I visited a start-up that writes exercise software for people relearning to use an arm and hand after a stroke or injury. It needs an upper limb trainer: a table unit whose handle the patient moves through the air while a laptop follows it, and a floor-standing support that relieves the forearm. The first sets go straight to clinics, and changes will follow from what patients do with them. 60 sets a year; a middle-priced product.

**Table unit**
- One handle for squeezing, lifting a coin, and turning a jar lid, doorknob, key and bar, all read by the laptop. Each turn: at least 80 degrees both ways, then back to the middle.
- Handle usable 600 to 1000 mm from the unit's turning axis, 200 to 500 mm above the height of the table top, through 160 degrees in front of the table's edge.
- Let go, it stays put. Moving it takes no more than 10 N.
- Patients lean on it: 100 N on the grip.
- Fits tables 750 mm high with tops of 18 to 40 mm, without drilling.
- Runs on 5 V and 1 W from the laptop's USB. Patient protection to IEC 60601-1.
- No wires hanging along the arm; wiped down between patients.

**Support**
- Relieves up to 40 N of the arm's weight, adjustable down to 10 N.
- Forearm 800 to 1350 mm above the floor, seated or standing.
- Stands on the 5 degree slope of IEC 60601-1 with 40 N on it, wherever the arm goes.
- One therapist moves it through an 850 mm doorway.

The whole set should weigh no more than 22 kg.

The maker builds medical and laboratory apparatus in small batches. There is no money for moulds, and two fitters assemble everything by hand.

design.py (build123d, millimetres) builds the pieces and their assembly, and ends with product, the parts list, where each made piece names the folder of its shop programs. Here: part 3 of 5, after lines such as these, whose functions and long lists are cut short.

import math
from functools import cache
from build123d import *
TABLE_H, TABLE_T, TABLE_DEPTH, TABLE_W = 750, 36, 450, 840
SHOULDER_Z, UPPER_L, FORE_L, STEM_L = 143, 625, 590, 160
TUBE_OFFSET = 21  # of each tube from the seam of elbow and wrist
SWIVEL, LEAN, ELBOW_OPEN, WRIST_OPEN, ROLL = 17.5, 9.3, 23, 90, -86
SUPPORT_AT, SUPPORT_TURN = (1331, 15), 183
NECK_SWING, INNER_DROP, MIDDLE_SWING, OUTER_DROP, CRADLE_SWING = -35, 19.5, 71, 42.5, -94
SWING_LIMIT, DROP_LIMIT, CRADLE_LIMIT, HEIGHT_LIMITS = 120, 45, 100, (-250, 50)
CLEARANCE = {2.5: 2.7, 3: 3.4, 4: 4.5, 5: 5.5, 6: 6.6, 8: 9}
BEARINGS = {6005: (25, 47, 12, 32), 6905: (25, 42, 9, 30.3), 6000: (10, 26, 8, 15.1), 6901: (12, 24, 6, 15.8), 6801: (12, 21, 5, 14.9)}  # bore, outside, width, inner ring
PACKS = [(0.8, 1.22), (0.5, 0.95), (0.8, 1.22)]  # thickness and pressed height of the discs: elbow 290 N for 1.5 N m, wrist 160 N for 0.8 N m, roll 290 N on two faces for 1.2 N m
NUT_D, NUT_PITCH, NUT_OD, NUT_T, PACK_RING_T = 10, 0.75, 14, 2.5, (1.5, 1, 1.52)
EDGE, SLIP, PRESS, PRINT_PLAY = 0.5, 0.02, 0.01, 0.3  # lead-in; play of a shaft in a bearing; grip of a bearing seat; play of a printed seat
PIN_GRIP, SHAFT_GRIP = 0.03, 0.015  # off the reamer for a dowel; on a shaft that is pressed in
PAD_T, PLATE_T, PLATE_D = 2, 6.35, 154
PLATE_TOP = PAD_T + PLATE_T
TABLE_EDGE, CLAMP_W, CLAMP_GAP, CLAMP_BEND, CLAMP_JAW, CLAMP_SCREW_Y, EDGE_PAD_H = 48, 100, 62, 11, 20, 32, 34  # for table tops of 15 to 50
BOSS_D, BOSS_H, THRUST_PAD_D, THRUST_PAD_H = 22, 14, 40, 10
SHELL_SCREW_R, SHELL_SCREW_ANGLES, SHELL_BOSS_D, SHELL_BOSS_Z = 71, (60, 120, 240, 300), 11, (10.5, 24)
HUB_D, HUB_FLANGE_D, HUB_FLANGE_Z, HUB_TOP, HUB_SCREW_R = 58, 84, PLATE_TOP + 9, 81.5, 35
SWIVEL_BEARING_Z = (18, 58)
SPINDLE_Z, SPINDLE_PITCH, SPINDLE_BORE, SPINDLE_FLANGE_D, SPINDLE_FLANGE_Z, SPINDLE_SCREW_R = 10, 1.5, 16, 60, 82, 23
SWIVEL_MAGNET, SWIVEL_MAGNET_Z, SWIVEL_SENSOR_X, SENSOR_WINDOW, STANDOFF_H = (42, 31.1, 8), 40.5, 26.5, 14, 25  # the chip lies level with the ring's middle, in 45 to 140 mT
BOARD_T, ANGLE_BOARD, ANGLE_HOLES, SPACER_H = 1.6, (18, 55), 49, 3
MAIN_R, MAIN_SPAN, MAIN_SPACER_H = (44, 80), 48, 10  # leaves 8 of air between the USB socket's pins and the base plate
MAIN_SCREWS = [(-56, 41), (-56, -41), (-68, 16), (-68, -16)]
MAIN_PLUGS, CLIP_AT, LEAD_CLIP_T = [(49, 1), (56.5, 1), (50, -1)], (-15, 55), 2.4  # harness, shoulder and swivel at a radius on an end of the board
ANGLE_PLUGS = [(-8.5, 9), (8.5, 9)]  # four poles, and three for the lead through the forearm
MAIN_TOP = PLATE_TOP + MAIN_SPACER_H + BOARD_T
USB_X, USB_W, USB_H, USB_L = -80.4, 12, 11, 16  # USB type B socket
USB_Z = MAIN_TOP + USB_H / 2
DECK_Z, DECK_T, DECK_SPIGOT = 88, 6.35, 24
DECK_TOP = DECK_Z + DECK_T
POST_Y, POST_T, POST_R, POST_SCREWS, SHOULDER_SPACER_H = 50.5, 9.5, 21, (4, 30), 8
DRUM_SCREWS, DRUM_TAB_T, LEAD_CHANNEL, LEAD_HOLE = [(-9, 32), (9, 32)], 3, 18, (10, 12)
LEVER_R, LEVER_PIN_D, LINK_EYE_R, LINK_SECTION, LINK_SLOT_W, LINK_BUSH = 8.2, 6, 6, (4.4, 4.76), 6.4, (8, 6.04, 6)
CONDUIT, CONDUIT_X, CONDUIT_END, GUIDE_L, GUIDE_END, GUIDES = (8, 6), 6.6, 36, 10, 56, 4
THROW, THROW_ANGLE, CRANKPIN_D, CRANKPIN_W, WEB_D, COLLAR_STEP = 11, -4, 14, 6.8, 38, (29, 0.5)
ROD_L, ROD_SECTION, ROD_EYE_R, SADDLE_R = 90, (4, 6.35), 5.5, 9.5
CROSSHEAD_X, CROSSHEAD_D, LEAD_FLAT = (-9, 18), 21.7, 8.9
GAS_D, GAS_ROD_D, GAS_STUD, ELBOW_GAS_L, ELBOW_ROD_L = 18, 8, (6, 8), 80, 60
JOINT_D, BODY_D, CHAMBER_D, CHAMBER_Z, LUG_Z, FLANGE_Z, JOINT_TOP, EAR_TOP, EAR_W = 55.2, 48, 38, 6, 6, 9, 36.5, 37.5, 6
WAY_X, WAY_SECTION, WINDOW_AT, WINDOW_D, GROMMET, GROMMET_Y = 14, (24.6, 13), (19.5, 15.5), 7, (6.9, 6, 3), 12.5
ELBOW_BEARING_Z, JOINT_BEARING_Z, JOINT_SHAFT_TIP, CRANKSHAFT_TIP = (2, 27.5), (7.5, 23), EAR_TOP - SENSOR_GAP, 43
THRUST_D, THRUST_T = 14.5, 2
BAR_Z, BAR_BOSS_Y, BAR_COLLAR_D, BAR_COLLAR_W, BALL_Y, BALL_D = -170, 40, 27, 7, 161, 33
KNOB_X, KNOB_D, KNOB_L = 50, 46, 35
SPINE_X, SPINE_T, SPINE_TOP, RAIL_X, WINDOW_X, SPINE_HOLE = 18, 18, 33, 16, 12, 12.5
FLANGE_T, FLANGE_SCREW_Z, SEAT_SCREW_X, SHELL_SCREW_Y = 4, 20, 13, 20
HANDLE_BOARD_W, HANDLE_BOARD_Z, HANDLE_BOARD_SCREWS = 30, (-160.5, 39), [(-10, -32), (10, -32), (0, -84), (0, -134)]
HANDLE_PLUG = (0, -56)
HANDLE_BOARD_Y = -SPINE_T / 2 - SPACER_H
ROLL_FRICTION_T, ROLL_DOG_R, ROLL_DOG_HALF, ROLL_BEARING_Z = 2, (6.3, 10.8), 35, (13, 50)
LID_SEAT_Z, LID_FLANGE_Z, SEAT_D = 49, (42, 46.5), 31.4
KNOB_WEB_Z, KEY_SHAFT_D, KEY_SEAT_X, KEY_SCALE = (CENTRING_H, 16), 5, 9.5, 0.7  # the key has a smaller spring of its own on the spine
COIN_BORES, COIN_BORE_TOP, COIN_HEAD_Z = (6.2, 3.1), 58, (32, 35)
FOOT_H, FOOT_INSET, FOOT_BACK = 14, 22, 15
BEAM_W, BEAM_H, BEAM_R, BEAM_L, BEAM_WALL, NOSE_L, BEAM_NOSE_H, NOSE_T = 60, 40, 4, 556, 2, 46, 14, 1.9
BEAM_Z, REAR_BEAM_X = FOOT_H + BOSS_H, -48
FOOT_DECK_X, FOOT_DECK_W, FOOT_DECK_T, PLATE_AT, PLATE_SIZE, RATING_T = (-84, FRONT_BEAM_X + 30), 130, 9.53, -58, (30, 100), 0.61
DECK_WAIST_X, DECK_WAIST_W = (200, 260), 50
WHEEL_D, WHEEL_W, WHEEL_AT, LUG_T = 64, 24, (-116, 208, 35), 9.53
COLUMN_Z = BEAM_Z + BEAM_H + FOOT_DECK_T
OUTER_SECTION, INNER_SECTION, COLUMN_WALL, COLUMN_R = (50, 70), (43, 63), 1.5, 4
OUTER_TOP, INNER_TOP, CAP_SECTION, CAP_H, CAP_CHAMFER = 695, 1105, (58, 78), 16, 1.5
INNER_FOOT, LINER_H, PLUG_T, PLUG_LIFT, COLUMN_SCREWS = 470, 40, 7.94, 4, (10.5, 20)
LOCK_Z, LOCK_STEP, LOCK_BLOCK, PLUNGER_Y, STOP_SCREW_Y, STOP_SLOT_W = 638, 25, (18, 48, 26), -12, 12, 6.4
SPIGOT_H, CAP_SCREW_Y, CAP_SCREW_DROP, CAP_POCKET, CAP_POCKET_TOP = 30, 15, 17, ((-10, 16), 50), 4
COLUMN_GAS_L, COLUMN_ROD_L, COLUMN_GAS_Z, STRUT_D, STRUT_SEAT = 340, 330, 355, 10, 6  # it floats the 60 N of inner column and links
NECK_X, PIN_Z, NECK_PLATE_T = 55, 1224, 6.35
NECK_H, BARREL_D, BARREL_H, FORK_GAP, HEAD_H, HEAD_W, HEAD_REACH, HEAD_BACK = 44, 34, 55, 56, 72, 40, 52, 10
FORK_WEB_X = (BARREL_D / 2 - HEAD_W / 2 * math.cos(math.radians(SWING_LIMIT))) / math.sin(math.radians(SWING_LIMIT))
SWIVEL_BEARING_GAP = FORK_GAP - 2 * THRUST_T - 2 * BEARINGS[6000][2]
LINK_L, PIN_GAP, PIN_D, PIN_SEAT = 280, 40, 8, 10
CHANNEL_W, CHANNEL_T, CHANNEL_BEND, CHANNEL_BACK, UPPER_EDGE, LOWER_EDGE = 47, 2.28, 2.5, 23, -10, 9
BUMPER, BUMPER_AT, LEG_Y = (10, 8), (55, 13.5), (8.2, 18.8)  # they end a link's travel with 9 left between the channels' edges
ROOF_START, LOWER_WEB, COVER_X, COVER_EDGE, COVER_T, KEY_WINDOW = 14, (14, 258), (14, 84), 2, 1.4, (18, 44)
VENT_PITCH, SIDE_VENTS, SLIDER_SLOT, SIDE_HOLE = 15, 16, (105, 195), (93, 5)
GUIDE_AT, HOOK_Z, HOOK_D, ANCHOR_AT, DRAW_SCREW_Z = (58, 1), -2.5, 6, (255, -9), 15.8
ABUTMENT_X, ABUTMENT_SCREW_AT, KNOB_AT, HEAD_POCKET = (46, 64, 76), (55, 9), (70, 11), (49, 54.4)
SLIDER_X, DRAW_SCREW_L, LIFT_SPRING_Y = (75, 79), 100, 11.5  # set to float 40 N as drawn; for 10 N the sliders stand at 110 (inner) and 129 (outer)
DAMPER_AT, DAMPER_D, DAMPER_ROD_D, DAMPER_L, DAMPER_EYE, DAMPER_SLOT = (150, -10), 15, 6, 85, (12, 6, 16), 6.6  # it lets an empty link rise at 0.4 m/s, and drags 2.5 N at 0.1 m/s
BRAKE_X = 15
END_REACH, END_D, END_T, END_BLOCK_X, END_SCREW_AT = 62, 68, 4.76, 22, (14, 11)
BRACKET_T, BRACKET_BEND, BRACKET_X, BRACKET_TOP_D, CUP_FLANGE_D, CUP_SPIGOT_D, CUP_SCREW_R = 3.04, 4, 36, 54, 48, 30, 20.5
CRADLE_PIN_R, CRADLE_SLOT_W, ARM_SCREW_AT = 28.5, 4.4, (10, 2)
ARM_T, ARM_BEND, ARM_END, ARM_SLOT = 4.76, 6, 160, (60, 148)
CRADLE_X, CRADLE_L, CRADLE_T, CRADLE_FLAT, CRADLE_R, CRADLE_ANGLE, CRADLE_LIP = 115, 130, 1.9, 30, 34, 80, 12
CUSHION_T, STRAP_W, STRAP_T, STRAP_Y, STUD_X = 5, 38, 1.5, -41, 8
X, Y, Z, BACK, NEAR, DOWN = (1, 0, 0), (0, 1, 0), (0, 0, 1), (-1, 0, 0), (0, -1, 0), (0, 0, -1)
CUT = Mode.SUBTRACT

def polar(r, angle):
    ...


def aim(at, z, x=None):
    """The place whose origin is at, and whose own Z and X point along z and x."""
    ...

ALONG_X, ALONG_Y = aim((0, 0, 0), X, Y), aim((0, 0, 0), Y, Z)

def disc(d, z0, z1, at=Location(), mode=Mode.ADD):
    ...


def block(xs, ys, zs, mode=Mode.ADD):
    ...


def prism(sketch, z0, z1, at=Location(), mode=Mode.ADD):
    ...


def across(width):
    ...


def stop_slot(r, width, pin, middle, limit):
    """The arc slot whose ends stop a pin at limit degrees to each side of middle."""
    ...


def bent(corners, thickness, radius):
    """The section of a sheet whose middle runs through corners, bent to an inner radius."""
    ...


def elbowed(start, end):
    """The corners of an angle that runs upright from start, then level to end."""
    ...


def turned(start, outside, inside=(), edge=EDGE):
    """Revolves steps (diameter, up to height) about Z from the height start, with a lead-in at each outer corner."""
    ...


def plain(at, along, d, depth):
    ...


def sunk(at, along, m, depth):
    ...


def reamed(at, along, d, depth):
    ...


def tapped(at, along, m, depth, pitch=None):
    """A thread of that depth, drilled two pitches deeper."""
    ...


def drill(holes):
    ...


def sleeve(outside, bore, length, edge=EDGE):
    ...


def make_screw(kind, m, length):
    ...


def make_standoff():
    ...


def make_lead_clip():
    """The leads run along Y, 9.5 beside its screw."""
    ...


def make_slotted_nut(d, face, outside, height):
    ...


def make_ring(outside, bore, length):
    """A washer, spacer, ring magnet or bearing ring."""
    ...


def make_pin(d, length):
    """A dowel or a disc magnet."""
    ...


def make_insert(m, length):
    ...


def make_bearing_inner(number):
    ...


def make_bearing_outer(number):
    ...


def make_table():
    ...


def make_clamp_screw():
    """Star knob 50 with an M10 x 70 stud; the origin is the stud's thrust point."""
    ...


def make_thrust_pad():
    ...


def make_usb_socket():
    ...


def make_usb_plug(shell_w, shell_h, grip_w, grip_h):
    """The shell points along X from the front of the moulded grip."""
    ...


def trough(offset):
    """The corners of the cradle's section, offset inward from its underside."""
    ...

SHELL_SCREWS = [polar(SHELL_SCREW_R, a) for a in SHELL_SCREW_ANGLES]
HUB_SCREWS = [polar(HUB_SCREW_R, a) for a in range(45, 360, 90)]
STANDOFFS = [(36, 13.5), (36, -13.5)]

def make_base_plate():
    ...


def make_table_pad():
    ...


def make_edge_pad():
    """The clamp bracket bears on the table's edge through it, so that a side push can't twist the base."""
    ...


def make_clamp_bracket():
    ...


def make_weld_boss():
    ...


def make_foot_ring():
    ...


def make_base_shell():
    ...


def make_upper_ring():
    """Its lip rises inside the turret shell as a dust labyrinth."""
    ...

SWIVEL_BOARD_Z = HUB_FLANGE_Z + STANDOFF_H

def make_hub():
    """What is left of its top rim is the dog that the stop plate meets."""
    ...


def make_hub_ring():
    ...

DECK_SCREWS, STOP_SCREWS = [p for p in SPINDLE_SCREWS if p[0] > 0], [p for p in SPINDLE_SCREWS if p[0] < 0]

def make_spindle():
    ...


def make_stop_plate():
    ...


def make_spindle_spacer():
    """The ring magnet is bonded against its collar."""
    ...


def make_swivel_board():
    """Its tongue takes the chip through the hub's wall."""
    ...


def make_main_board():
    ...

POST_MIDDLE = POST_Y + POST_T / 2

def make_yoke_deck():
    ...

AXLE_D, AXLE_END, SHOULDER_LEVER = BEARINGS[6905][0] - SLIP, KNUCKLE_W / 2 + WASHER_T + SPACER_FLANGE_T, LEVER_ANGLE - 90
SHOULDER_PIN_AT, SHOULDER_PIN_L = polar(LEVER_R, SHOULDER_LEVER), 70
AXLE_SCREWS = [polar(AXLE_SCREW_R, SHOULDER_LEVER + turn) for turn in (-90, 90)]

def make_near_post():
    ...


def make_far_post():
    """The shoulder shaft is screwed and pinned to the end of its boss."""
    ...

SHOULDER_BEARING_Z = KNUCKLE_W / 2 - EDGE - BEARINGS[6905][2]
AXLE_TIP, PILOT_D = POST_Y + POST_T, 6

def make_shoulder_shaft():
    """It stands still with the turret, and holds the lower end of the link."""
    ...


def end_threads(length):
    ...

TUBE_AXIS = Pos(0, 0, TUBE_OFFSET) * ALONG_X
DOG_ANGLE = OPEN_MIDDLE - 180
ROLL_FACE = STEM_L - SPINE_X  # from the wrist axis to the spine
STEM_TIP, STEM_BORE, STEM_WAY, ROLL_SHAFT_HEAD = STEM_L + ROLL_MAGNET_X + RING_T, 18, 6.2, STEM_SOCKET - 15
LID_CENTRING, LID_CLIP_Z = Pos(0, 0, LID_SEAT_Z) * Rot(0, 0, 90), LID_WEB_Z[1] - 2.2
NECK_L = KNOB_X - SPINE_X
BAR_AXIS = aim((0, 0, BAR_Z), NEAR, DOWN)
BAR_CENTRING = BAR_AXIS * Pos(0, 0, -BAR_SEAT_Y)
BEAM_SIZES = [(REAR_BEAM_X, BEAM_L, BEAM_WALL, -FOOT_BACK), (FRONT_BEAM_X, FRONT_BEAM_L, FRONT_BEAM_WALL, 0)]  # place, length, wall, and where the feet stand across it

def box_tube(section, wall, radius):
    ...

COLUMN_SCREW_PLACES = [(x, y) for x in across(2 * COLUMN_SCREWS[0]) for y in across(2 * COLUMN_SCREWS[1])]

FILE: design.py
FOOT_DECK_HOLES = [plain((*p, FOOT_DECK_T / 2), DOWN, CLEARANCE[8], FOOT_DECK_T + 1) for p in COLUMN_SCREW_PLACES]


def make_foot_deck():
    with BuildPart() as deck:
        with BuildSketch():
            half = [(x, width / 2) for x, width in zip((FOOT_DECK_X[0], *DECK_WAIST_X, FOOT_DECK_X[1]), (FOOT_DECK_W, FOOT_DECK_W, DECK_WAIST_W, DECK_WAIST_W))]
            Polygon(*((x, -y) for x, y in half), *half[::-1], align=None)
            fillet(vertices(), 6)
        extrude(amount=FOOT_DECK_T / 2, both=True)
        drill(FOOT_DECK_HOLES)
    return deck.part


def make_rating_plate():
    with BuildPart() as plate:
        with BuildSketch():
            RectangleRounded(*PLATE_SIZE, 2)
        extrude(amount=RATING_T)
    return plate.part


WHEEL_LUG_HOLES = [tapped((0, 0, LUG_T), DOWN, 6, LUG_T + 2.5)]


@cache
def make_wheel_lug():
    reach, low = REAR_BEAM_X - BEAM_W / 2 - WHEEL_AT[0], BEAM_Z + BEAM_R - WHEEL_AT[2]
    with BuildPart() as lug:
        with BuildSketch():
            Circle(11)
            Polygon(polar(11, 100), polar(11, 280), (reach, low), (reach, low + 22), align=None)
        extrude(amount=LUG_T)
        drill(WHEEL_LUG_HOLES)
    return lug.part


OUTER_COLUMN_HOLES = [plain((-OUTER_SECTION[0] / 2, y, LOCK_Z), X, d, COLUMN_WALL + 1) for y, d in ((PLUNGER_Y, 12.5), (STOP_SCREW_Y, CLEARANCE[6]))]


def make_outer_column():
    with BuildPart() as column:
        prism(box_tube(OUTER_SECTION, COLUMN_WALL, COLUMN_R), COLUMN_Z, OUTER_TOP)
        drill(OUTER_COLUMN_HOLES)
    return column.part


COLUMN_PLUG_HOLES = [tapped((*p, 0), Z, 8, PLUG_T + 3) for p in COLUMN_SCREW_PLACES] + [tapped((0, 0, 0), Z, GAS_STUD[0], PLUG_T + 3)]


def make_column_plug():
    with BuildPart() as plug:
        with BuildSketch():
            RectangleRounded(*(size - 2 * COLUMN_WALL - 0.2 for size in OUTER_SECTION), 2.5)
        extrude(amount=PLUG_T)
        drill(COLUMN_PLUG_HOLES)
    return plug.part


LOCK_BLOCK_HOLES = [tapped((-LOCK_BLOCK[0], PLUNGER_Y, 0), X, 12, LOCK_BLOCK[0] + 3.5, pitch=1.5), tapped((-LOCK_BLOCK[0], STOP_SCREW_Y, 0), X, 6, LOCK_BLOCK[0] + 2.5)]


def make_lock_block():
    with BuildPart() as lock:
        block((-LOCK_BLOCK[0], 0), across(LOCK_BLOCK[1]), across(LOCK_BLOCK[2]))
        drill(LOCK_BLOCK_HOLES)
    return lock.part


INNER_BACK = -INNER_SECTION[0] / 2
LOCK_HEIGHTS = range(LOCK_Z - HEIGHT_LIMITS[1], LOCK_Z - HEIGHT_LIMITS[0] + 1, LOCK_STEP)
CAP_SCREWS = [(y, INNER_TOP - CAP_SCREW_DROP) for y in across(2 * CAP_SCREW_Y)]
INNER_COLUMN_HOLES = ([plain((INNER_BACK, PLUNGER_Y, z), X, 6.3, COLUMN_WALL + 1) for z in LOCK_HEIGHTS]
                      + [plain((INNER_BACK, *p), X, CLEARANCE[6], COLUMN_WALL + 1) for p in CAP_SCREWS])


def make_inner_column():
    with BuildPart() as column:
        prism(box_tube(INNER_SECTION, COLUMN_WALL, COLUMN_R), INNER_FOOT, INNER_TOP)
        with BuildSketch(Plane.YZ):  # the stop screw runs in it
            with Locations((STOP_SCREW_Y, (LOCK_HEIGHTS[0] + LOCK_HEIGHTS[-1]) / 2)):
                SlotOverall(LOCK_HEIGHTS[-1] - LOCK_HEIGHTS[0] + 6, STOP_SLOT_W, rotation=90)
        extrude(amount=2 * INNER_BACK, mode=CUT)
        drill(INNER_COLUMN_HOLES)
    return column.part


def make_column_liner():
    with BuildPart() as liner:
        with BuildSketch():
            RectangleRounded(*OUTER_SECTION, COLUMN_R)
        extrude(amount=2)
        with BuildSketch():
            RectangleRounded(*(size - 2 * COLUMN_WALL - 0.1 for size in OUTER_SECTION), 2.5)
        extrude(amount=-LINER_H)
        with BuildSketch():
            RectangleRounded(*(size + 0.4 for size in INNER_SECTION), COLUMN_R)
        extrude(amount=LINER_H, both=True, mode=CUT)
        with BuildSketch(Plane.XY.offset(-2)):  # a flared mouth, so that the column bears only where the outer column backs the liner
            RectangleRounded(*(size + 0.4 for size in INNER_SECTION), COLUMN_R)
        extrude(amount=4, taper=-8, mode=CUT)
    return liner.part


def make_column_glide():
    with BuildPart() as glide:
        with BuildSketch(Plane.XY.offset(-3)):
            RectangleRounded(*(size - 2 * COLUMN_WALL - 0.4 for size in OUTER_SECTION), 2.5)
        extrude(amount=LINER_H)
        chamfer(glide.edges().group_by(Axis.Z)[0], 1)
        with BuildSketch():
            RectangleRounded(*(size + 0.1 for size in INNER_SECTION), COLUMN_R)
        extrude(amount=LINER_H, mode=CUT)
        disc(25, -3, 0, mode=CUT)
    return glide.part


SPIGOT_SECTION = [size - 2 * COLUMN_WALL - 0.2 for size in INNER_SECTION]
COLUMN_CAP_HOLES = [tapped((-SPIGOT_SECTION[0] / 2, y, -CAP_SCREW_DROP), X, 6, 13) for y, _ in CAP_SCREWS] + [plain((0, 0, CAP_POCKET_TOP - STRUT_SEAT), Z, STRUT_D + 0.2, STRUT_SEAT)]


def make_column_cap():
    with BuildPart() as cap:
        with BuildSketch():
            RectangleRounded(*CAP_SECTION, 6)
        extrude(amount=CAP_H)
        chamfer(cap.edges().group_by(Axis.Z)[-1], CAP_CHAMFER)
        with BuildSketch():
            RectangleRounded(*SPIGOT_SECTION, 3)
        extrude(amount=-SPIGOT_H)
        (back, front), width = CAP_POCKET
        with BuildSketch(Plane.XY.offset(-SPIGOT_H)):
            with Locations(((back + front) / 2, 0)):
                RectangleRounded(front - back, width, 5)
        extrude(amount=SPIGOT_H + CAP_POCKET_TOP - STRUT_SEAT, mode=CUT)
        drill(COLUMN_CAP_HOLES)
    return cap.part


STRUT_Z = COLUMN_GAS_Z + COLUMN_GAS_L
STRUT_L, STRUT_HOLES = INNER_TOP + CAP_POCKET_TOP - STRUT_Z, [tapped((0, 0, 0), Z, GAS_STUD[0], GAS_STUD[1] + 2)]


def make_column_strut():
    """It lengthens the column's gas spring up to the cap."""
    with BuildPart() as strut:
        turned(0, [(STRUT_D, STRUT_L)])
        drill(STRUT_HOLES)
    return strut.part


SWIVEL_Z = PIN_Z - PIN_GAP / 2


@cache
def make_neck_plate():
    """X runs forward and Y up from the middle of the cap's top."""
    low, top = (SWIVEL_Z + z - INNER_TOP - CAP_H for z in across(NECK_H))
    nose = NECK_X - math.sqrt((BARREL_D / 2) ** 2 - (BARREL_D / 2 - NECK_PLATE_T) ** 2)
    with BuildPart() as plate:
        with BuildSketch() as outline:
            Polygon((-20, 0), (16, 0), (21, low), (nose, low), (nose, top), (-24, top), align=None)
            fillet(outline.vertices().sort_by(Axis.X)[0], 42)
            with BuildLine(mode=Mode.PRIVATE):
                window = ThreePointArc((-2, 22), (-5, 52), (3, 82))
            SlotArc(window, 11, mode=CUT)
        extrude(amount=NECK_PLATE_T)
    return plate.part


# ================================================================ Support: links and cradle. Heads stand on their swivel, level with its middle
SWIVEL_SEAT_Z = THRUST_T - FORK_GAP / 2


def make_neck_barrel():
    seat = BEARINGS[6000][1]
    with BuildPart() as barrel:
        turned(-BARREL_H / 2, [(BARREL_D, BARREL_H / 2)], [(seat - 4, SWIVEL_SEAT_Z), (seat - PRESS, BARREL_H / 2)], edge=0.3)
    return barrel.part


def pin_seats(x):
    return [reamed((x, -HEAD_W / 2, z), Y, PIN_SEAT, HEAD_W + 1) for z in across(PIN_GAP)]


def spring_scoop(x):
    """Room for the lift spring behind the pins at x."""
    disc(28, *across(HEAD_W), Pos(x - 20, 0, 0) * ALONG_Y, CUT)


def spindle_hole(top, depth):
    return reamed((0, 0, top), DOWN, BEARINGS[6000][0], depth + 1)


ROOT_HEAD_HOLES = [*pin_seats(HEAD_REACH), reamed((HEAD_REACH, -HEAD_W / 2, 0), Y, HOOK_D - PIN_GRIP, HEAD_W + 1), spindle_hole(HEAD_H / 2, HEAD_H), tapped((BRAKE_X, 0, HEAD_H / 2), DOWN, 6, 10.5)]
DAMPER_ROOM = (HEAD_REACH - DAMPER_EYE[0] / 2 - 1, 56)


@cache
def make_root_head():
    """A screw in one arm of its fork brakes the swivel, and the damper's eye lies in a slot between its pins."""
    with BuildPart() as head:
        with BuildSketch(Plane.XZ) as side:
            with Locations((-HEAD_W / 2, 0)):
                Rectangle(HEAD_W / 2 + HEAD_REACH + HEAD_BACK, HEAD_H, align=(Align.MIN, Align.CENTER))
            fillet(side.vertices().group_by(Axis.X)[-1], 8)
            with Locations((FORK_WEB_X, 0)):
                RectangleRounded(2 * HEAD_H, FORK_GAP, 6, align=(Align.MAX, Align.CENTER), mode=CUT)
        extrude(amount=HEAD_W / 2, both=True)
        with BuildSketch():
            Circle(HEAD_W / 2 - 0.01)
            Rectangle(2 * HEAD_H, HEAD_W, align=(Align.MIN, Align.CENTER))
        extrude(amount=HEAD_H, both=True, mode=Mode.INTERSECT)
        with BuildSketch(mode=Mode.PRIVATE) as slot:
            SlotOverall(DAMPER_ROOM[1], DAMPER_SLOT, rotation=90)
        prism(slot.sketch, DAMPER_ROOM[0], HEAD_H, ALONG_X, CUT)
        drill(ROOT_HEAD_HOLES)
    return head.part


TIP_NECK_X = -38


def make_tip_head():
    """The shoulder between its bearings takes the weight on one face and the wing screw's lift on the other."""
    seat, back = BEARINGS[6000][1], -HEAD_REACH - HEAD_BACK
    with BuildPart() as head:
        with BuildSketch(Plane.XZ) as side:
            with Locations((back, 0)):
                Rectangle(TIP_NECK_X - back, HEAD_H, align=(Align.MIN, Align.CENTER))
            fillet(side.vertices().group_by(Axis.X)[0], 8)
        extrude(amount=HEAD_W / 2, both=True)
        block((TIP_NECK_X, 0), across(BARREL_D), across(NECK_H))
        disc(BARREL_D, *across(BARREL_H))
        spring_scoop(-HEAD_REACH)
        for side in (-1, 1):
            disc(seat - PRESS, side * SWIVEL_BEARING_GAP / 2, side * BARREL_H / 2, mode=CUT)
        disc(seat - 4, *across(BARREL_H), mode=CUT)
        drill(pin_seats(-HEAD_REACH))
    return head.part


END_SCREWS = [(END_SCREW_AT[0] - END_REACH, y) for y in across(2 * END_SCREW_AT[1])]
END_BLOCK_HOLES = [tapped((*p, side * FORK_GAP / 2), (0, 0, -side), 5, 11) for side in (1, -1) for p in END_SCREWS]


def make_end_block():
    with BuildPart() as head:
        block((-END_REACH - HEAD_BACK, END_BLOCK_X - END_REACH), across(HEAD_W), across(FORK_GAP))
        spring_scoop(-END_REACH)
        drill(pin_seats(-END_REACH) + END_BLOCK_HOLES)
    return head.part


END_PLATE_HOLES = [sunk((*p, END_T), DOWN, 5, END_T + 1) for p in END_SCREWS] + [spindle_hole(END_T, END_T), reamed((-CRADLE_PIN_R, 0, END_T), DOWN, 4 - PIN_GRIP, END_T + 1)]


@cache
def make_end_plate():
    with BuildPart() as plate:
        with BuildSketch() as outline:
            Circle(END_D / 2)
            Rectangle(END_REACH + HEAD_BACK - 4, HEAD_W, align=(Align.MAX, Align.CENTER))
            fillet(outline.vertices().filter_by(lambda v: v.X < 0), 3)
        extrude(amount=END_T)
        drill(END_PLATE_HOLES)
    return plate.part


SPINDLE_THREAD, SPINDLE_THREAD_L, SPINDLE_HEAD_H = 8, 13, 2.5
SPINDLE_FLATS = 13  # a spanner holds the head while the lock nut is turned


@cache
def make_swivel_spindle(grip):
    """It hangs from its head through a fork that is grip high."""
    with BuildPart() as spindle:
        turned(-grip - SPINDLE_THREAD_L, [(SPINDLE_THREAD, 1 - grip), (BEARINGS[6000][0] - SLIP, 0), (16, SPINDLE_HEAD_H)])
        for side in (-1, 1):
            block(across(HEAD_W), (side * SPINDLE_FLATS / 2, side * HEAD_W / 2), (0, SPINDLE_HEAD_H), CUT)
    return spindle.part


@cache
def make_swivel_spacer():
    return sleeve(THRUST_D, BEARINGS[6000][0] + 0.1, SWIVEL_BEARING_GAP)


def channel_section(side):
    y, z = (CHANNEL_W - CHANNEL_T) / 2, side * (CHANNEL_BACK - CHANNEL_T / 2)
    return [(-y, -z), (-y, z), (y, z), (y, -z)]


def channel(side, outline):
    """A channel along X whose back lies on side * Z, its flanges trimmed to an outline."""
    prism(bent(channel_section(side), CHANNEL_T, CHANNEL_BEND), -20, LINK_L + 20, Plane.YZ.location)
    prism(outline, *across(2 * CHANNEL_W), Plane.XZ.location, Mode.INTERSECT)


def channel_pins(*places):
    return [reamed((x, -CHANNEL_W / 2, z), Y, PIN_D, CHANNEL_W + 1) for x, z in places]


CHANNEL_FLAT = CHANNEL_BACK - CHANNEL_T - CHANNEL_BEND - 1  # the flange is flat up to here

UPPER_CHANNEL_HOLES = channel_pins((0, 0), (LINK_L, 0)) + [sunk((ABUTMENT_SCREW_AT[0], side * CHANNEL_W / 2, ABUTMENT_SCREW_AT[1]), (0, -side, 0), 4, CHANNEL_T + 0.5) for side in (-1, 1)]
LUG_SCREWS = [(DAMPER_AT[0] - 9, y) for y in across(14)]
LOWER_CHANNEL_HOLES = channel_pins((0, 0), (LINK_L, 0), ANCHOR_AT) + [sunk((*p, -CHANNEL_BACK), Z, 4, CHANNEL_T + 0.5) for p in LUG_SCREWS]


def make_upper_channel(roof):
    start, (end, first, pitch, rows) = ROOF_START, roof
    with BuildSketch() as side:
        Polygon((0, UPPER_EDGE), (LINK_L, UPPER_EDGE), Vector(LINK_L, 0) + polar(10, 60), (end, CHANNEL_FLAT), (end, 30), (start, 30),
                (start, CHANNEL_FLAT), polar(10, 125), align=None)
        with Locations((0, 0), (LINK_L, 0)):
            Circle(-UPPER_EDGE)
        with Locations((sum(SLIDER_SLOT) / 2, GUIDE_AT[1])):
            SlotCenterToCenter(SLIDER_SLOT[1] - SLIDER_SLOT[0], HOOK_D + 0.3, mode=CUT)
        with Locations((SIDE_HOLE[0], GUIDE_AT[1])):
            Circle(SIDE_HOLE[1] / 2, mode=CUT)
    with BuildPart() as link:
        channel(1, side.sketch)
        with BuildSketch(Plane.XY.offset(CHANNEL_BACK)):
            with Locations(*((first + k * pitch, 0) for k in range(sum(rows) + 1) if k != rows[0])):
                SlotOverall(25, 4.5, rotation=90)
            with Locations((sum(KEY_WINDOW) / 2, 0)):  # a ball-ended key reaches the draw screw when the cover is off
                SlotOverall(KEY_WINDOW[1] - KEY_WINDOW[0], 14)
            with Locations(KNOB_AT):
                Circle(CLEARANCE[4] / 2)
        extrude(amount=-CHANNEL_T, mode=CUT)
        drill(UPPER_CHANNEL_HOLES)
    return link.part


@cache
def make_lower_channel():
    start, end = LOWER_WEB
    with BuildSketch() as side:
        Polygon((0, LOWER_EDGE), polar(LOWER_EDGE, 245), (start, -CHANNEL_FLAT), (start, -30), (end, -30), (end, -CHANNEL_FLAT),
                Vector(LINK_L, 0) + polar(LOWER_EDGE, 288), (LINK_L, LOWER_EDGE), align=None)
        with Locations((0, 0), (LINK_L, 0)):
            Circle(LOWER_EDGE)
        with Locations(*((start + 3 + k * VENT_PITCH, -3.5) for k in range(SIDE_VENTS))):
            SlotOverall(19, 4.5, rotation=110, mode=CUT)
    with BuildPart() as link:
        channel(-1, side.sketch)
        drill(LOWER_CHANNEL_HOLES)
    return link.part


@cache
def make_link_pin():
    with BuildPart() as pin:
        turned(-CHANNEL_W / 2, [(PIN_D - SLIP, CHANNEL_W / 2)], edge=0.3)
        drill(end_threads(CHANNEL_W))
    return pin.part


ANCHOR_PIN_D, ANCHOR_GROOVE_W, ANCHOR_GROOVE_DEPTH = PIN_D + 0.06, 4, 0.5


@cache
def make_anchor_pin():
    """It has a groove for each spring's eye."""
    with BuildPart() as pin:
        turned(-CHANNEL_W / 2, [(ANCHOR_PIN_D, CHANNEL_W / 2)])
        for z in across(2 * LIFT_SPRING_Y):
            add(Pos(0, 0, z - ANCHOR_GROOVE_W / 2) * make_ring(ANCHOR_PIN_D + 2, ANCHOR_PIN_D - 2 * ANCHOR_GROOVE_DEPTH, ANCHOR_GROOVE_W), mode=CUT)
    return pin.part


@cache
def make_link_cover():
    start, end = COVER_X
    y, z = (CHANNEL_W + COVER_T) / 2 + 0.15, CHANNEL_BACK + COVER_T / 2
    with BuildPart() as cover:
        prism(bent([(-y, 0), (-y, z), (y, z), (y, 0)], COVER_T, CHANNEL_BEND + CHANNEL_T - 0.5), 0, end, Plane.YZ.location)
        with BuildSketch(Plane.XZ):
            Polygon((start, COVER_EDGE), (end - 5, COVER_EDGE), (end, CHANNEL_FLAT), (end, 30), (start + 2, 30), (start - 7, 12), align=None)
        extrude(amount=CHANNEL_W, both=True, mode=Mode.INTERSECT)
        disc(CLEARANCE[4], 0, 2 * CHANNEL_BACK, Pos(KNOB_AT), CUT)
    return cover.part


def under_sheet(at, along):
    """A thread whose mouth is relieved, so that a sunk head seats in the channel alone."""
    return dict(tapped(at, along, 4, 10), countersink=5.2)


CHANNEL_ROOM, CHANNEL_ROOF, BEND_RELIEF = CHANNEL_W - 2 * CHANNEL_T, CHANNEL_BACK - CHANNEL_T, 2
DRAW_SLOT_FLOOR, HEAD_POCKET_FLOOR = DRAW_SCREW_Z - 2.6, DRAW_SCREW_Z - 4.5
RAIL_SPAN, RAIL_W, RAIL_FLOOR, RAIL_NUT, TONGUE_W = (-6, GUIDE_AT[0] + 36), 12, 11, 12, 3.8
LEG_FOOT = BUMPER[1] - CHANNEL_ROOF - PIN_GAP * math.cos(math.radians(DROP_LIMIT))
ABUTMENT_HOLES = ([under_sheet((ABUTMENT_SCREW_AT[0], side * CHANNEL_ROOM / 2, ABUTMENT_SCREW_AT[1]), (0, -side, 0)) for side in (-1, 1)]
                  + [tapped((*KNOB_AT, CHANNEL_ROOF), DOWN, 4, 11.5)] + [tapped((BUMPER_AT[0], y, LEG_FOOT), Z, 4, 11.5) for y in across(2 * BUMPER_AT[1])])


@cache
def make_abutment():
    """The draw screw lies in it from above, its head caught in a pocket. The bumpers on its legs meet the lower channel's floor at both ends of the travel."""
    back, front, nose = ABUTMENT_X
    with BuildPart() as abutment:
        with BuildSketch(Plane.YZ.offset(back)) as face:
            half = [(LEG_Y[0], -2), (LEG_Y[0], LEG_FOOT), (LEG_Y[1], LEG_FOOT), (LEG_Y[1], -6), (CHANNEL_ROOM / 2, 0), (CHANNEL_ROOM / 2, CHANNEL_ROOF)]
            Polygon(*half, *((-y, z) for y, z in half[::-1]), align=None)
            fillet(face.vertices().filter_by(lambda v: -7 < v.Y < -1), 5)
        extrude(amount=front - back)
        for side in (-1, 1):
            block((front, nose), (side * (RAIL_W / 2 + 0.5), side * CHANNEL_ROOM / 2), (RAIL_FLOOR, CHANNEL_ROOF))
        chamfer(abutment.edges().filter_by(Axis.X).group_by(Axis.Z)[-1].filter_by(lambda e: abs(e.center().Y) > LEG_Y[1]), BEND_RELIEF)
        block((back, front), across(CLEARANCE[5]), (DRAW_SLOT_FLOOR, CHANNEL_ROOF), CUT)
        with BuildSketch(Plane.XY.offset(CHANNEL_ROOF)):
            with Locations((sum(HEAD_POCKET) / 2, 0)):
                RectangleRounded(HEAD_POCKET[1] - HEAD_POCKET[0], 12.4, 1.8)
        extrude(amount=HEAD_POCKET_FLOOR - CHANNEL_ROOF, mode=CUT)
        drill(ABUTMENT_HOLES)
    return abutment.part


SLIDER_HOLES = [*(reamed((x, -TONGUE_W / 2, z), Y, HOOK_D - PIN_GRIP, TONGUE_W + 1) for x, z in ((0, HOOK_Z), GUIDE_AT)), tapped((RAIL_SPAN[0], 0, DRAW_SCREW_Z), X, 5, RAIL_NUT + 3)]


@cache
def make_slider():
    """Its tongue carries the hook pin between the two springs, and the pin that runs in the channel's slots; its nose bears on the roof, so that the draw screw only pulls."""
    with BuildPart() as slider:
        block(RAIL_SPAN, across(RAIL_W), (RAIL_FLOOR, CHANNEL_ROOF - 0.1))
        with BuildSketch(Plane.XY.offset(DRAW_SLOT_FLOOR - 0.2)):
            SlotCenterPoint((RAIL_SPAN[1], 0), (RAIL_SPAN[0] + RAIL_NUT + 3.3, 0), 6.6)
        extrude(amount=CHANNEL_ROOF, mode=CUT)
        with BuildSketch(Plane.XZ):
            Polygon((RAIL_SPAN[0], RAIL_FLOOR), (RAIL_SPAN[0], HOOK_Z - 6.5), (10, HOOK_Z - 6.5), (GUIDE_AT[0] + 6, GUIDE_AT[1] - 6.5), (RAIL_SPAN[1], RAIL_FLOOR), align=None)
        extrude(amount=TONGUE_W / 2, both=True)
        drill(SLIDER_HOLES)
    return slider.part


LUG_W, LUG_SPAN = 22, (LUG_SCREWS[0][0] - 5, DAMPER_AT[0] + 8)
DAMPER_LUG_HOLES = [under_sheet((*p, -CHANNEL_ROOF), Z) for p in LUG_SCREWS] + [reamed((DAMPER_AT[0], -LUG_W / 2, DAMPER_AT[1]), Y, HOOK_D - PIN_GRIP, LUG_W + 1)]


@cache
def make_damper_lug():
    with BuildPart() as lug:
        block(LUG_SPAN, across(LUG_W), (-CHANNEL_ROOF, DAMPER_AT[1] + 6))
        block(LUG_SPAN, across(DAMPER_SLOT), (DAMPER_AT[1] - DAMPER_EYE[0] / 2 - 0.7, 0), CUT)
        drill(DAMPER_LUG_HOLES)
    return lug.part


CUP_SCREWS = [polar(CUP_SCREW_R, a) for a in range(45, 360, 90)]
CRADLE_BRACKET_HOLES = [sunk((*p, side * BARREL_H / 2), (0, 0, -side), 3, BRACKET_T + 1) for side in (1, -1) for p in CUP_SCREWS]
ARM_SCREWS = [(y, ARM_SCREW_AT[1]) for y in across(2 * ARM_SCREW_AT[0])]


def arm_screw_holes():
    for y, z in ARM_SCREWS:
        disc(CLEARANCE[5], BRACKET_X, 2 * BRACKET_X, Pos(0, y, z) * ALONG_X, CUT)


BRACKET_MIDDLE = BRACKET_X + BRACKET_T / 2, (BARREL_H - BRACKET_T) / 2
BRACKET_SECTION = [(x * BRACKET_MIDDLE[0], z * BRACKET_MIDDLE[1]) for x, z in ((0, 1), (1, 1), (1, -1), (0, -1))]


def make_cradle_bracket():
    with BuildPart() as bracket:
        prism(bent(BRACKET_SECTION, BRACKET_T, BRACKET_BEND), *across(HEAD_W), Plane.XZ.location)
        for side, d in ((1, BRACKET_TOP_D), (-1, END_D)):
            with BuildSketch(Plane.XY.offset(side * BRACKET_MIDDLE[1])):
                Circle(d / 2)
                with Locations((BRACKET_X - BRACKET_BEND, 0)):
                    Rectangle(2 * d, 2 * d, align=(Align.MAX, Align.CENTER), mode=Mode.INTERSECT)
            extrude(amount=BRACKET_T / 2, both=True)
        disc(CUP_SPIGOT_D + 0.2, *across(BARREL_H), mode=CUT)
        prism(stop_slot(CRADLE_PIN_R, CRADLE_SLOT_W, 4, 180, CRADLE_LIMIT), -BARREL_H, 0, mode=CUT)
        arm_screw_holes()
        drill(CRADLE_BRACKET_HOLES)
    return bracket.part


CUP_FACE = BARREL_H / 2 - BRACKET_T
CUP_HOLES = [tapped((*p, CUP_FACE), DOWN, 3, 6.5) for p in CUP_SCREWS]


@cache
def make_bearing_cup():
    seat = BEARINGS[6000][1]
    with BuildPart() as cup:
        turned(SWIVEL_BEARING_GAP / 2, [(seat + 6, CUP_FACE - 5), (CUP_FLANGE_D, CUP_FACE), (CUP_SPIGOT_D, BARREL_H / 2)], [(seat - PRESS, -SWIVEL_SEAT_Z), (seat - 4, BARREL_H / 2)], edge=0.3)
        drill(CUP_HOLES)
    return cup.part


ARM_TOP = BRACKET_T - BARREL_H / 2
ARM_SECTION = elbowed((BRACKET_X + BRACKET_T + ARM_T / 2, ARM_SCREW_AT[1] + 11), (ARM_END, ARM_TOP - ARM_T / 2))


def make_cradle_arm():
    with BuildPart() as arm:
        prism(bent(ARM_SECTION, ARM_T, ARM_BEND), *across(HEAD_W), Plane.XZ.location)
        fillet(arm.edges().filter_by(Axis.Z).group_by(Axis.X)[-1], 8)
        with BuildSketch():
            with Locations((sum(ARM_SLOT) / 2, 0)):
                SlotCenterToCenter(ARM_SLOT[1] - ARM_SLOT[0], CLEARANCE[5])
        extrude(amount=-BARREL_H, mode=CUT)
        arm_screw_holes()
    return arm.part


def trough_sheet(under, thickness):
    prism(bent(trough(under + thickness / 2), thickness, CRADLE_R + CRADLE_T - under - thickness), *across(CRADLE_L), Plane.XZ.location)


def make_cradle():
    with BuildPart() as cradle:
        trough_sheet(0, CRADLE_T)
        fillet(cradle.edges().filter_by(lambda e: abs(e.length - CRADLE_T) < 0.01).group_by(Axis.Z)[-1], 8)
        for x in across(2 * STUD_X):
            disc(5, 0, CRADLE_T, Pos(x, 0), CUT)
    return cradle.part


def make_cushion():
    with BuildPart() as cushion:
        trough_sheet(CRADLE_T, CUSHION_T)
        fillet(cushion.edges().filter_by(lambda e: abs(e.length - CUSHION_T) < 0.01).group_by(Axis.Z)[-1], 8)
    return cushion.part


def make_coil_spring(spring, fitted):
    return make_ring(spring["outer"], spring["outer"] - 2 * spring["wire"], fitted)


# ================================================================ Places
BASE = Pos(0, 0, TABLE_H)
TURRET = BASE * Rot(0, 0, SWIVEL)
YOKE = TURRET * Pos(0, 0, SHOULDER_Z) * Rot(90, 0, 0)
UPPER = TURRET * Pos(0, 0, SHOULDER_Z) * Rot(0, LEAN, 0)
SHOULDER = UPPER * Rot(90, 0, 0)
OVER = Rot(180, 0, 0)
ELBOW = UPPER * aim((0, TUBE_OFFSET, UPPER_L), NEAR, DOWN)
FORE_TOP = ELBOW * Rot(0, 0, ELBOW_OPEN) * OVER
FORE_END = FORE_TOP * Pos(FORE_L, 0, 0) * Rot(0, 0, 180)
WRIST = FORE_END * OVER * Rot(0, 0, -WRIST_OPEN)
DOG_SIDES, STOP_SIDES = (ELBOW, WRIST), (FORE_TOP, FORE_END)
CRANKSHAFT = ELBOW * Rot(0, 0, LEAN)
LINK = YOKE * Pos(SHOULDER_PIN_AT) * Rot(0, 0, -LEAN)
CRANKPIN = Vector(polar(THROW, ELBOW_OPEN - LEAN - THROW_ANGLE))
PUSH_ROD = FORE_TOP * Pos(CRANKPIN + (0, 0, TUBE_OFFSET)) * Rot(0, 0, -math.degrees(math.asin(CRANKPIN.Y / ROD_L)))
FORE_TUBE = FORE_TOP * TUBE_AXIS
CROSSHEAD = FORE_TUBE * Pos(0, 0, CRANKPIN.X + math.sqrt(ROD_L**2 - CRANKPIN.Y**2))
STEM = WRIST * TUBE_AXIS
HANDLE = STEM * Pos(0, 0, STEM_L) * Rot(0, 0, ROLL) * aim((0, 0, 0), X, Z)
ROLL_SEAT = HANDLE * aim((-SPINE_X, 0, 0), BACK, Z)
KNOB_AXIS = HANDLE * aim((0, 0, 0), X, Z)
KNOB_NECK, CROSSBAR = KNOB_AXIS * Pos(0, 0, SPINE_X), HANDLE * BAR_AXIS
CENTRING_SEATS = [HANDLE * LID_CENTRING, KNOB_AXIS * Pos(0, 0, KNOB_X), KNOB_AXIS * Pos(0, 0, KEY_SEAT_X) * OVER, HANDLE * BAR_CENTRING]
HANDLE_BOARD = HANDLE * aim((0, HANDLE_BOARD_Y - BOARD_T, 0), Y, X)
ANGLE_BOARDS = [YOKE * Pos(0, 0, AXLE_TIP + SHOULDER_SPACER_H), *(side * Pos(0, 0, EAR_TOP) for side in STOP_SIDES)]
CLAMPS = [BASE * Pos(0, y, 0) for y in across(2 * CLAMP_SCREW_Y)]
CLAMP_TIPS = [clamp * Pos(0, 0, -TABLE_T - 4) for clamp in CLAMPS]
USB_A = BASE * Pos(-252, 280, 4) * Rot(0, 0, 80)

SUPPORT = Pos(SUPPORT_AT) * Rot(0, 0, SUPPORT_TURN)
BEAMS = [SUPPORT * Pos(x, 0, BEAM_Z + BEAM_H / 2) for x, *_ in BEAM_SIZES]
FEET = [SUPPORT * Pos(x + foot_x, y, FOOT_H) for x, length, _, foot_x in BEAM_SIZES for y in across(length - 2 * FOOT_INSET)]
AXLES = [SUPPORT * aim((WHEEL_AT[0], side * WHEEL_AT[1], WHEEL_AT[2]), (0, side, 0), X) for side in (-1, 1)]
LOCK = SUPPORT * Pos(-OUTER_SECTION[0] / 2, 0, LOCK_Z)
PLUNGER = LOCK * aim((-LOCK_BLOCK[0], PLUNGER_Y, 0), BACK, Z)


def parallelogram(root, drop, reach):
    """The places of the upper channel, the lower channel and the swivel that they carry."""
    upper, lower = (root * Pos(HEAD_REACH, 0, z) * Rot(0, drop, 0) for z in across(-PIN_GAP))
    return upper, lower, root * Pos(Vector(HEAD_REACH + reach, 0, 0) + Vector(LINK_L, 0, 0).rotate(Axis.Y, drop))


NECK = SUPPORT * Pos(NECK_X, 0, SWIVEL_Z) * Rot(0, 0, NECK_SWING)
INNER_UPPER, INNER_LOWER, TIP = parallelogram(NECK, INNER_DROP, HEAD_REACH)
MIDDLE = TIP * Rot(0, 0, MIDDLE_SWING)
OUTER_UPPER, OUTER_LOWER, END = parallelogram(MIDDLE, OUTER_DROP, END_REACH)
CRADLE = END * Rot(0, 0, CRADLE_SWING)
TROUGH = CRADLE * Pos(CRADLE_X, 0, ARM_TOP)
UPPERS, LOWERS, SWIVELS = (INNER_UPPER, OUTER_UPPER), (INNER_LOWER, OUTER_LOWER), (NECK, MIDDLE, END)
PIVOTS = [link * Pos(x, 0, 0) * ALONG_Y for pair in zip(UPPERS, LOWERS) for link in pair for x in (0, LINK_L)]
ANCHORS = [link * Pos(ANCHOR_AT[0], 0, ANCHOR_AT[1]) * ALONG_Y for link in LOWERS]
SPINDLE_HEADS = [NECK * Pos(0, 0, HEAD_H / 2), MIDDLE * Pos(0, 0, HEAD_H / 2), END * Pos(0, 0, FORK_GAP / 2 + END_T)]
SPINDLE_NUTS = [NECK * OVER * Pos(0, 0, HEAD_H / 2), MIDDLE * OVER * Pos(0, 0, HEAD_H / 2), END * OVER * Pos(0, 0, FORK_GAP / 2 + END_T)]
ROOT_HEADS = (NECK * OVER, MIDDLE)


def spot(place, *point):
    return (place * Pos(*point)).position


def way(place, direction=Z):
    return spot(place, *direction) - place.position


SLIDERS = [link * Pos(x, 0, 0) for link, x in zip(UPPERS, SLIDER_X)]
LIFT_HOOKS = [[(spot(anchor, 0, 0, y), spot(slider, 0, y, HOOK_Z)) for y in across(2 * LIFT_SPRING_Y)] for slider, anchor in zip(SLIDERS, ANCHORS)]
INNER_FITTED, OUTER_FITTED = ((hook - anchor).length for (anchor, hook), _ in LIFT_HOOKS)
DAMPER_EYES = [(spot(link, DAMPER_AT[0], 0, DAMPER_AT[1]), spot(root, HEAD_REACH, 0, 0), way(link, Y)) for link, root in zip(LOWERS, ROOT_HEADS)]
DAMPER_TUBES, DAMPER_RODS = ([aim(eyes[k], eyes[1 - k] - eyes[k], eyes[2].cross(eyes[1 - k] - eyes[k])) for eyes in DAMPER_EYES] for k in (0, 1))
SHOULDER_SPRING_Z = (AXLE_END + POST_Y) / 2
COIN_FITTED = COIN_BORE_TOP - COIN_HEAD_Z[1]


def on_holes(place, holes, lift=0):
    """The places of screws that go into holes, their heads lift above the mouths."""
    return [place * aim(hole["at"], -Vector(hole["along"])) * Pos(0, 0, lift) for hole in holes]


def spanning(start, end):
    return aim(start, end - start)


def both_ends(place, z):
    return [place * Pos(0, 0, z), place * OVER * Pos(0, 0, z)]


def board_screws(board, lift=0):
    return [board * Pos(0, y, lift) for y in across(ANGLE_HOLES)]


# ================================================================ Words for the product's description
def copies(text):
    """'Hub, Screw 2-4' gives Hub-1, Screw-2, Screw-3 and Screw-4."""
    found = []
    for item in text.split(", "):
        name, _, numbers = item.rpartition(" ") if item[-1].isdigit() else (item, "", "1")
        first, _, last = numbers.partition("-")
        found += [f"{name}-{k}" for k in range(int(first), int(last or first) + 1)]
    return found


def made(material, finish, text, **words):
    return {name: dict(folder=name.lower().replace(" ", "_"), material=material, finish=finish, **words) for name in text.split(", ")}


def thread(male, d, pitch, start, end):
    return {"male": male, "d": d, "pitch": pitch, "from": [0, 0, start], "to": [0, 0, end]}


def joined(how, *pairs):
    """Each pair is two lists of copies: one to one, or all of the first to a single second."""
    return [[a, b, how] for first, second in pairs for a, b in zip(copies(first), copies(second) * (len(copies(first)) if len(copies(second)) == 1 else 1))]


def joint(name, on, moves, place, limits=None, now=0, axis=Z, kind="hinge", **words):
    span = {"range": [limit - now for limit in limits]} if limits else {}
    return {"name": name, "type": kind, "on": on, "moves": moves, "at": place.position, "axis": way(place, axis), **span, **words}


def stops(name, limits, now, text):
    return [{"joint": name, "at": limit - now, "between": copies(text)} for limit in limits]


def put(text, place=Location(), direction=Z, travel=120):
    return {"put": [text] if text[0] == "@" else copies(text), "from": way(place, direction), "travel": travel}


def slid(text, place, *moves):
    return {"put": [text] if text[0] == "@" else copies(text), "path": [way(place, move) for move in moves]}


def group(name, first, *steps):
    return {"group": name, "steps": [{"put": copies(first)}, *steps]}


def cable(d, cores, finish, *legs):
    """Each leg is a body, a place and points in it; the cable passes each point in the direction that its neighbours give."""
    marks = [(body, spot(place, *point)) for body, place, *points in legs for point in points]
    steps = [(b - a).normalized() / (b - a).length ** 0.5 for (_, a), (_, b) in zip(marks, marks[1:])]
    return {"d": d, "cores": cores, "finish": finish, "through": [[body, at, (before + after).normalized()] for (body, at), before, after in zip(marks, steps[:1] + steps, steps + steps[-1:])]}


def turned_back(legs):
    return [(body, place, *points[::-1]) for body, place, *points in legs[::-1]]


def main_plug(k):
    r, end = MAIN_PLUGS[k]
    return "base", BASE * Rot(0, 0, 180 - end * MAIN_SPAN), (r, 0, MAIN_TOP + 1.5), (r, -3 * end, MAIN_TOP + 1.5)


def angle_plug(body, k, plug=0):
    x, y = ANGLE_PLUGS[plug]
    return body, ANGLE_BOARDS[k], (x, y, BOARD_T + 1.5), (1.3 * x, y, BOARD_T + 1.5)


def up_spindle(k, x):
    """From a plug of the main board through the clip, along the slot under the hub and up the spindle."""
    clip = [(CLIP_AT[0] + along, CLIP_AT[1] - 9.5 + 0.3 * x, PLATE_TOP + 2.7) for along in (-7, 0, 7)]
    return [main_plug(k), ("base", BASE, *clip, (x - 1.5, 44, 6.5), (x, 37, 4.5), (x, 30, 4.5), (x, 14, 4.5), (x, 9, 4.5), (x, 1.5, 8), (x, 0, 15), (x, 0, 22))]


def up_arm():
    """From the spindle in a loose coil, which has 15 to spare at full lean, into the shoulder knuckle, round the shaft and up the conduit."""
    x = LEAD_HOLE[0]
    return [("turret", TURRET, (0, 0, 80), (0, 0, 92)),
            ("upper arm", SHOULDER, (5, -40, -4), (-3, -36, -5), (-6, -33, 2), (1, -31, 6.5), (x - 1, -28, 4), (x + 1, -21, 0), *((*polar(15.7, a), 0) for a in (-35, 0, 35)),
             (CONDUIT_X + 1.5, 19, 0), (CONDUIT_X, 30, 0), (CONDUIT_X, 45, 0), (CONDUIT_X, 100, 0))]


def round_body(*marks):
    """Points at an angle and a height in the gap between a knuckle and its cover."""
    return [(*polar(BODY_D / 2 + 1.9, angle), z) for angle, z in marks]


def out_of_window(y, z):
    """From a tube, where the lead lies at y and z, out through the knuckle's side."""
    x, height = WINDOW_AT
    return [(70, y, z), (45, y, z), (32, y, z), (x + 4, 0.5 * y + 4, height + 1), (x + 0.5, 12, height), (x - 0.5, 17, height)]


def over_seam(k, body, y, opening):
    """Round the dog's knuckle and between its prongs, then in a slack bight, which is long enough for either stop, up to the angle board."""
    notch = opening - DOG_ANGLE
    return [(body, DOG_SIDES[k], *out_of_window(y, TUBE_OFFSET), *round_body(*((a, 15) for a in range(60, 250, 30)), (DOG_ANGLE - 12, 13.5), (DOG_ANGLE, 7), (DOG_ANGLE, 0), (DOG_ANGLE, -5))),
            ("forearm", STOP_SIDES[k], *round_body((notch + 12, 12), *((a, 14) for a in range(round(notch) + 30, 215, 25)), (226, 15), (238, 21), (226, 27), (200, 27), (175, 27), (160, 30), (155, 36)),
             (-19, 9, EAR_TOP + BOARD_T + 1.4)), *turned_back([angle_plug("forearm", k + 1)])]


def into_forearm(k):
    """From an angle board down to its knuckle's window, and along the side of the forearm tube."""
    return [angle_plug("forearm", k + 1, 1), ("forearm", STOP_SIDES[k], (19, 10.5, EAR_TOP + BOARD_T + 1.4), *round_body((36, 38.5), (46, 33), (52, 24), (48, 17.5)), *out_of_window(0, TUBE_OFFSET - LEAD_FLAT - 1)[::-1])]


def down_handle():
    """Along the stem's bore and down the spine to the handle board's plug."""
    x, low = HANDLE_PLUG
    return [("stem", STEM, (0, 0, 80), (0, 0, STEM_TIP - 10), (0, 0, STEM_TIP - 1)),
            ("handle", HANDLE, (-8, 0, -3), (-4.5, 0, -10), (-3, 0, -18), (0, 0, -36), (x, HANDLE_BOARD_Y + 2.5, low + 7), (x, HANDLE_BOARD_Y + 1.5, low + 3))]


def reach(arm, support, seconds):
    names = ("swivel", "shoulder", "elbow", "wrist", "roll", "neck", "inner lift", "middle", "outer lift", "cradle")
    return {"move": dict(zip(names, (*arm, *support))), "seconds": seconds}


def bearing(number, k):
    return f"{number} outer ring {k}, {number} inner ring {k}"


if __name__ == "__main__":
    knuckle_bearings = [*both_ends(SHOULDER, SHOULDER_BEARING_Z), *(side * Pos(0, 0, z) for side in (ELBOW, FORE_TOP) for z in ELBOW_BEARING_Z)]
    wrist_bearings = [FORE_END * Pos(0, 0, z) for z in JOINT_BEARING_Z]
    swivel_bearings = [place for swivel in SWIVELS for place in both_ends(swivel, SWIVEL_BEARING_GAP / 2)]
    packs = [CRANKSHAFT * Pos(0, 0, JOINT_TOP), wrist_bearings[1] * Pos(0, 0, BEARINGS[6901][2]), STEM * Pos(0, 0, ROLL_FACE - ROLL_BEARING_Z[0] + ROLL_FRICTION_T)]
    disc_pairs = [both_ends(pack * Pos(0, 0, ring + height), 0) for pack, ring, (_, height) in zip(packs, PACK_RING_T, PACKS)]
    joint_halves = [ELBOW, FORE_TOP, FORE_END, WRIST]
    pin_ends = [end for pin in PIVOTS for end in both_ends(pin, CHANNEL_W / 2)]
    input_bushes = [*both_ends(HANDLE * Pos(0, 0, (SPINE_TOP + LID_SEAT_Z) / 2), (LID_SEAT_Z - SPINE_TOP) / 2 - 1),
                    *both_ends(KNOB_NECK * Pos(0, 0, NECK_L / 2), NECK_L / 2 - 1), *both_ends(CROSSBAR, BAR_BOSS_Y)]
    studs = [TROUGH * Pos(x, 0, 0) * OVER for x in across(2 * STUD_X)]
    arm_bolts = [CRADLE * aim((BRACKET_X, y, z), BACK) for y, z in ARM_SCREWS]
    board_seats = [HANDLE_BOARD * Pos(x, -z, 0) for x, z in HANDLE_BOARD_SCREWS]
    shell_seats = [HANDLE * Pos(0, y, LID_FLANGE_Z[0]) for y in across(-2 * SHELL_SCREW_Y)]
    assembly = Compound(children=[
        Location() * make_table(),  # Table-1
        BASE * Pos(0, 0, PAD_T) * make_base_plate(),  # Base plate-1
        BASE * make_table_pad(),  # Table pad-1
        BASE * make_clamp_bracket(),  # Clamp bracket-1
        BASE * aim((TABLE_EDGE, 0, -TABLE_T / 2), X, Y) * make_edge_pad(),  # Edge pad-1
        *[clamp * Pos(0, 0, -CLAMP_GAP - PLATE_T - BOSS_H) * make_weld_boss() for clamp in CLAMPS],  # Clamp boss
        *[tip * make_clamp_screw() for tip in CLAMP_TIPS],  # Clamp screw
        *[clamp * Pos(0, 0, -TABLE_T) * make_thrust_pad() for clamp in CLAMPS],  # Thrust pad
        BASE * make_foot_ring(),  # Foot ring-1
        BASE * make_base_shell(),  # Base shell-1
        BASE * make_upper_ring(),  # Upper ring-1
        *[BASE * Pos(*p, SHELL_BOSS_Z[0]) * OVER * make_insert(4, 8) for p in SHELL_SCREWS],  # Shell insert
        *[BASE * Pos(*p, PAD_T) * OVER * make_screw("sunk", 4, 16) for p in SHELL_SCREWS],  # Shell screw
        *[BASE * Pos(*p, PLATE_TOP) * make_ring(6, 3.2, MAIN_SPACER_H) for p in MAIN_SCREWS],  # Main board spacer
        BASE * Pos(0, 0, MAIN_TOP - BOARD_T) * make_main_board(),  # Main board-1
        *[BASE * Pos(*p, MAIN_TOP) * make_screw("pan", 3, 16) for p in MAIN_SCREWS],  # Main board screw
        BASE * Pos(*CLIP_AT, PLATE_TOP) * Rot(0, 0, 90) * make_lead_clip(),  # Lead clip-1
        BASE * Pos(*CLIP_AT, PLATE_TOP + LEAD_CLIP_T) * make_screw("button", 4, 8),  # Clip screw-1
        BASE * Pos(USB_X, 0, USB_Z) * make_usb_socket(),  # USB socket-1
        BASE * Pos(USB_X - 3, 0, USB_Z) * make_usb_plug(8, 7.3, 12.6, 11.6),  # USB-B plug-1
        USB_A * make_usb_plug(12, 4.5, 16, 8),  # USB-A plug-1
        BASE * make_hub(),  # Hub-1
        BASE * Pos(0, 0, PLATE_TOP) * make_hub_ring(),  # Hub ring-1
        *[BASE * Pos(*p, PAD_T) * OVER * make_screw("sunk", 6, 14) for p in HUB_SCREWS],  # Hub screw
        *[BASE * Pos(0, 0, z) * make_bearing_outer(6005) for z in SWIVEL_BEARING_Z],  # 6005 outer ring
        *[TURRET * Pos(0, 0, z) * make_bearing_inner(6005) for z in SWIVEL_BEARING_Z],  # 6005 inner ring
        *[BASE * Pos(*p, HUB_FLANGE_Z) * make_standoff() for p in STANDOFFS],  # Standoff
        BASE * Pos(0, 0, SWIVEL_BOARD_Z) * make_swivel_board(),  # Swivel board-1
        *[BASE * Pos(*p, SWIVEL_BOARD_Z + BOARD_T) * make_screw("pan", 3, 6) for p in STANDOFFS],  # Standoff screw

        TURRET * make_spindle(),  # Spindle-1
        TURRET * make_spindle_spacer(),  # Spindle spacer-1
        TURRET * Pos(0, 0, SWIVEL_MAGNET_Z) * make_ring(*SWIVEL_MAGNET),  # Swivel magnet-1
        TURRET * Pos(0, 0, SWIVEL_BEARING_Z[0]) * OVER * make_slotted_nut(25, 32, 38, 7),  # Spindle nut-1
        TURRET * Pos(0, 0, SPINDLE_FLANGE_Z - PLATE_T) * make_stop_plate(),  # Stop plate-1
        TURRET * Pos(0, 0, DECK_Z) * make_yoke_deck(),  # Yoke deck-1
        *[TURRET * Pos(*p, DECK_TOP) * make_screw("sunk", 5, 12) for p in DECK_SCREWS],  # Deck screw

        *[TURRET * Pos(*p, DECK_TOP) * make_screw("sunk", 5, 20) for p in STOP_SCREWS],  # Stop screw
        YOKE * Pos(0, 0, POST_Y) * make_near_post(),  # Near post-1
        YOKE * Pos(0, 0, -POST_Y) * make_far_post(),  # Far post-1
        *[TURRET * Pos(x, y, DECK_Z) * OVER * make_screw("cap", 5, 16) for y in across(2 * POST_MIDDLE) for x in POST_SCREWS],  # Post screw
        YOKE * make_shoulder_shaft(),  # Shoulder shaft-1
        *[YOKE * Pos(*p, -AXLE_TIP) * OVER * make_screw("cap", 5, 40) for p in AXLE_SCREWS],  # Shaft screw
        YOKE * Pos(*SHOULDER_PIN_AT, -AXLE_TIP) * make_pin(LEVER_PIN_D, SHOULDER_PIN_L),  # Shoulder pin-1
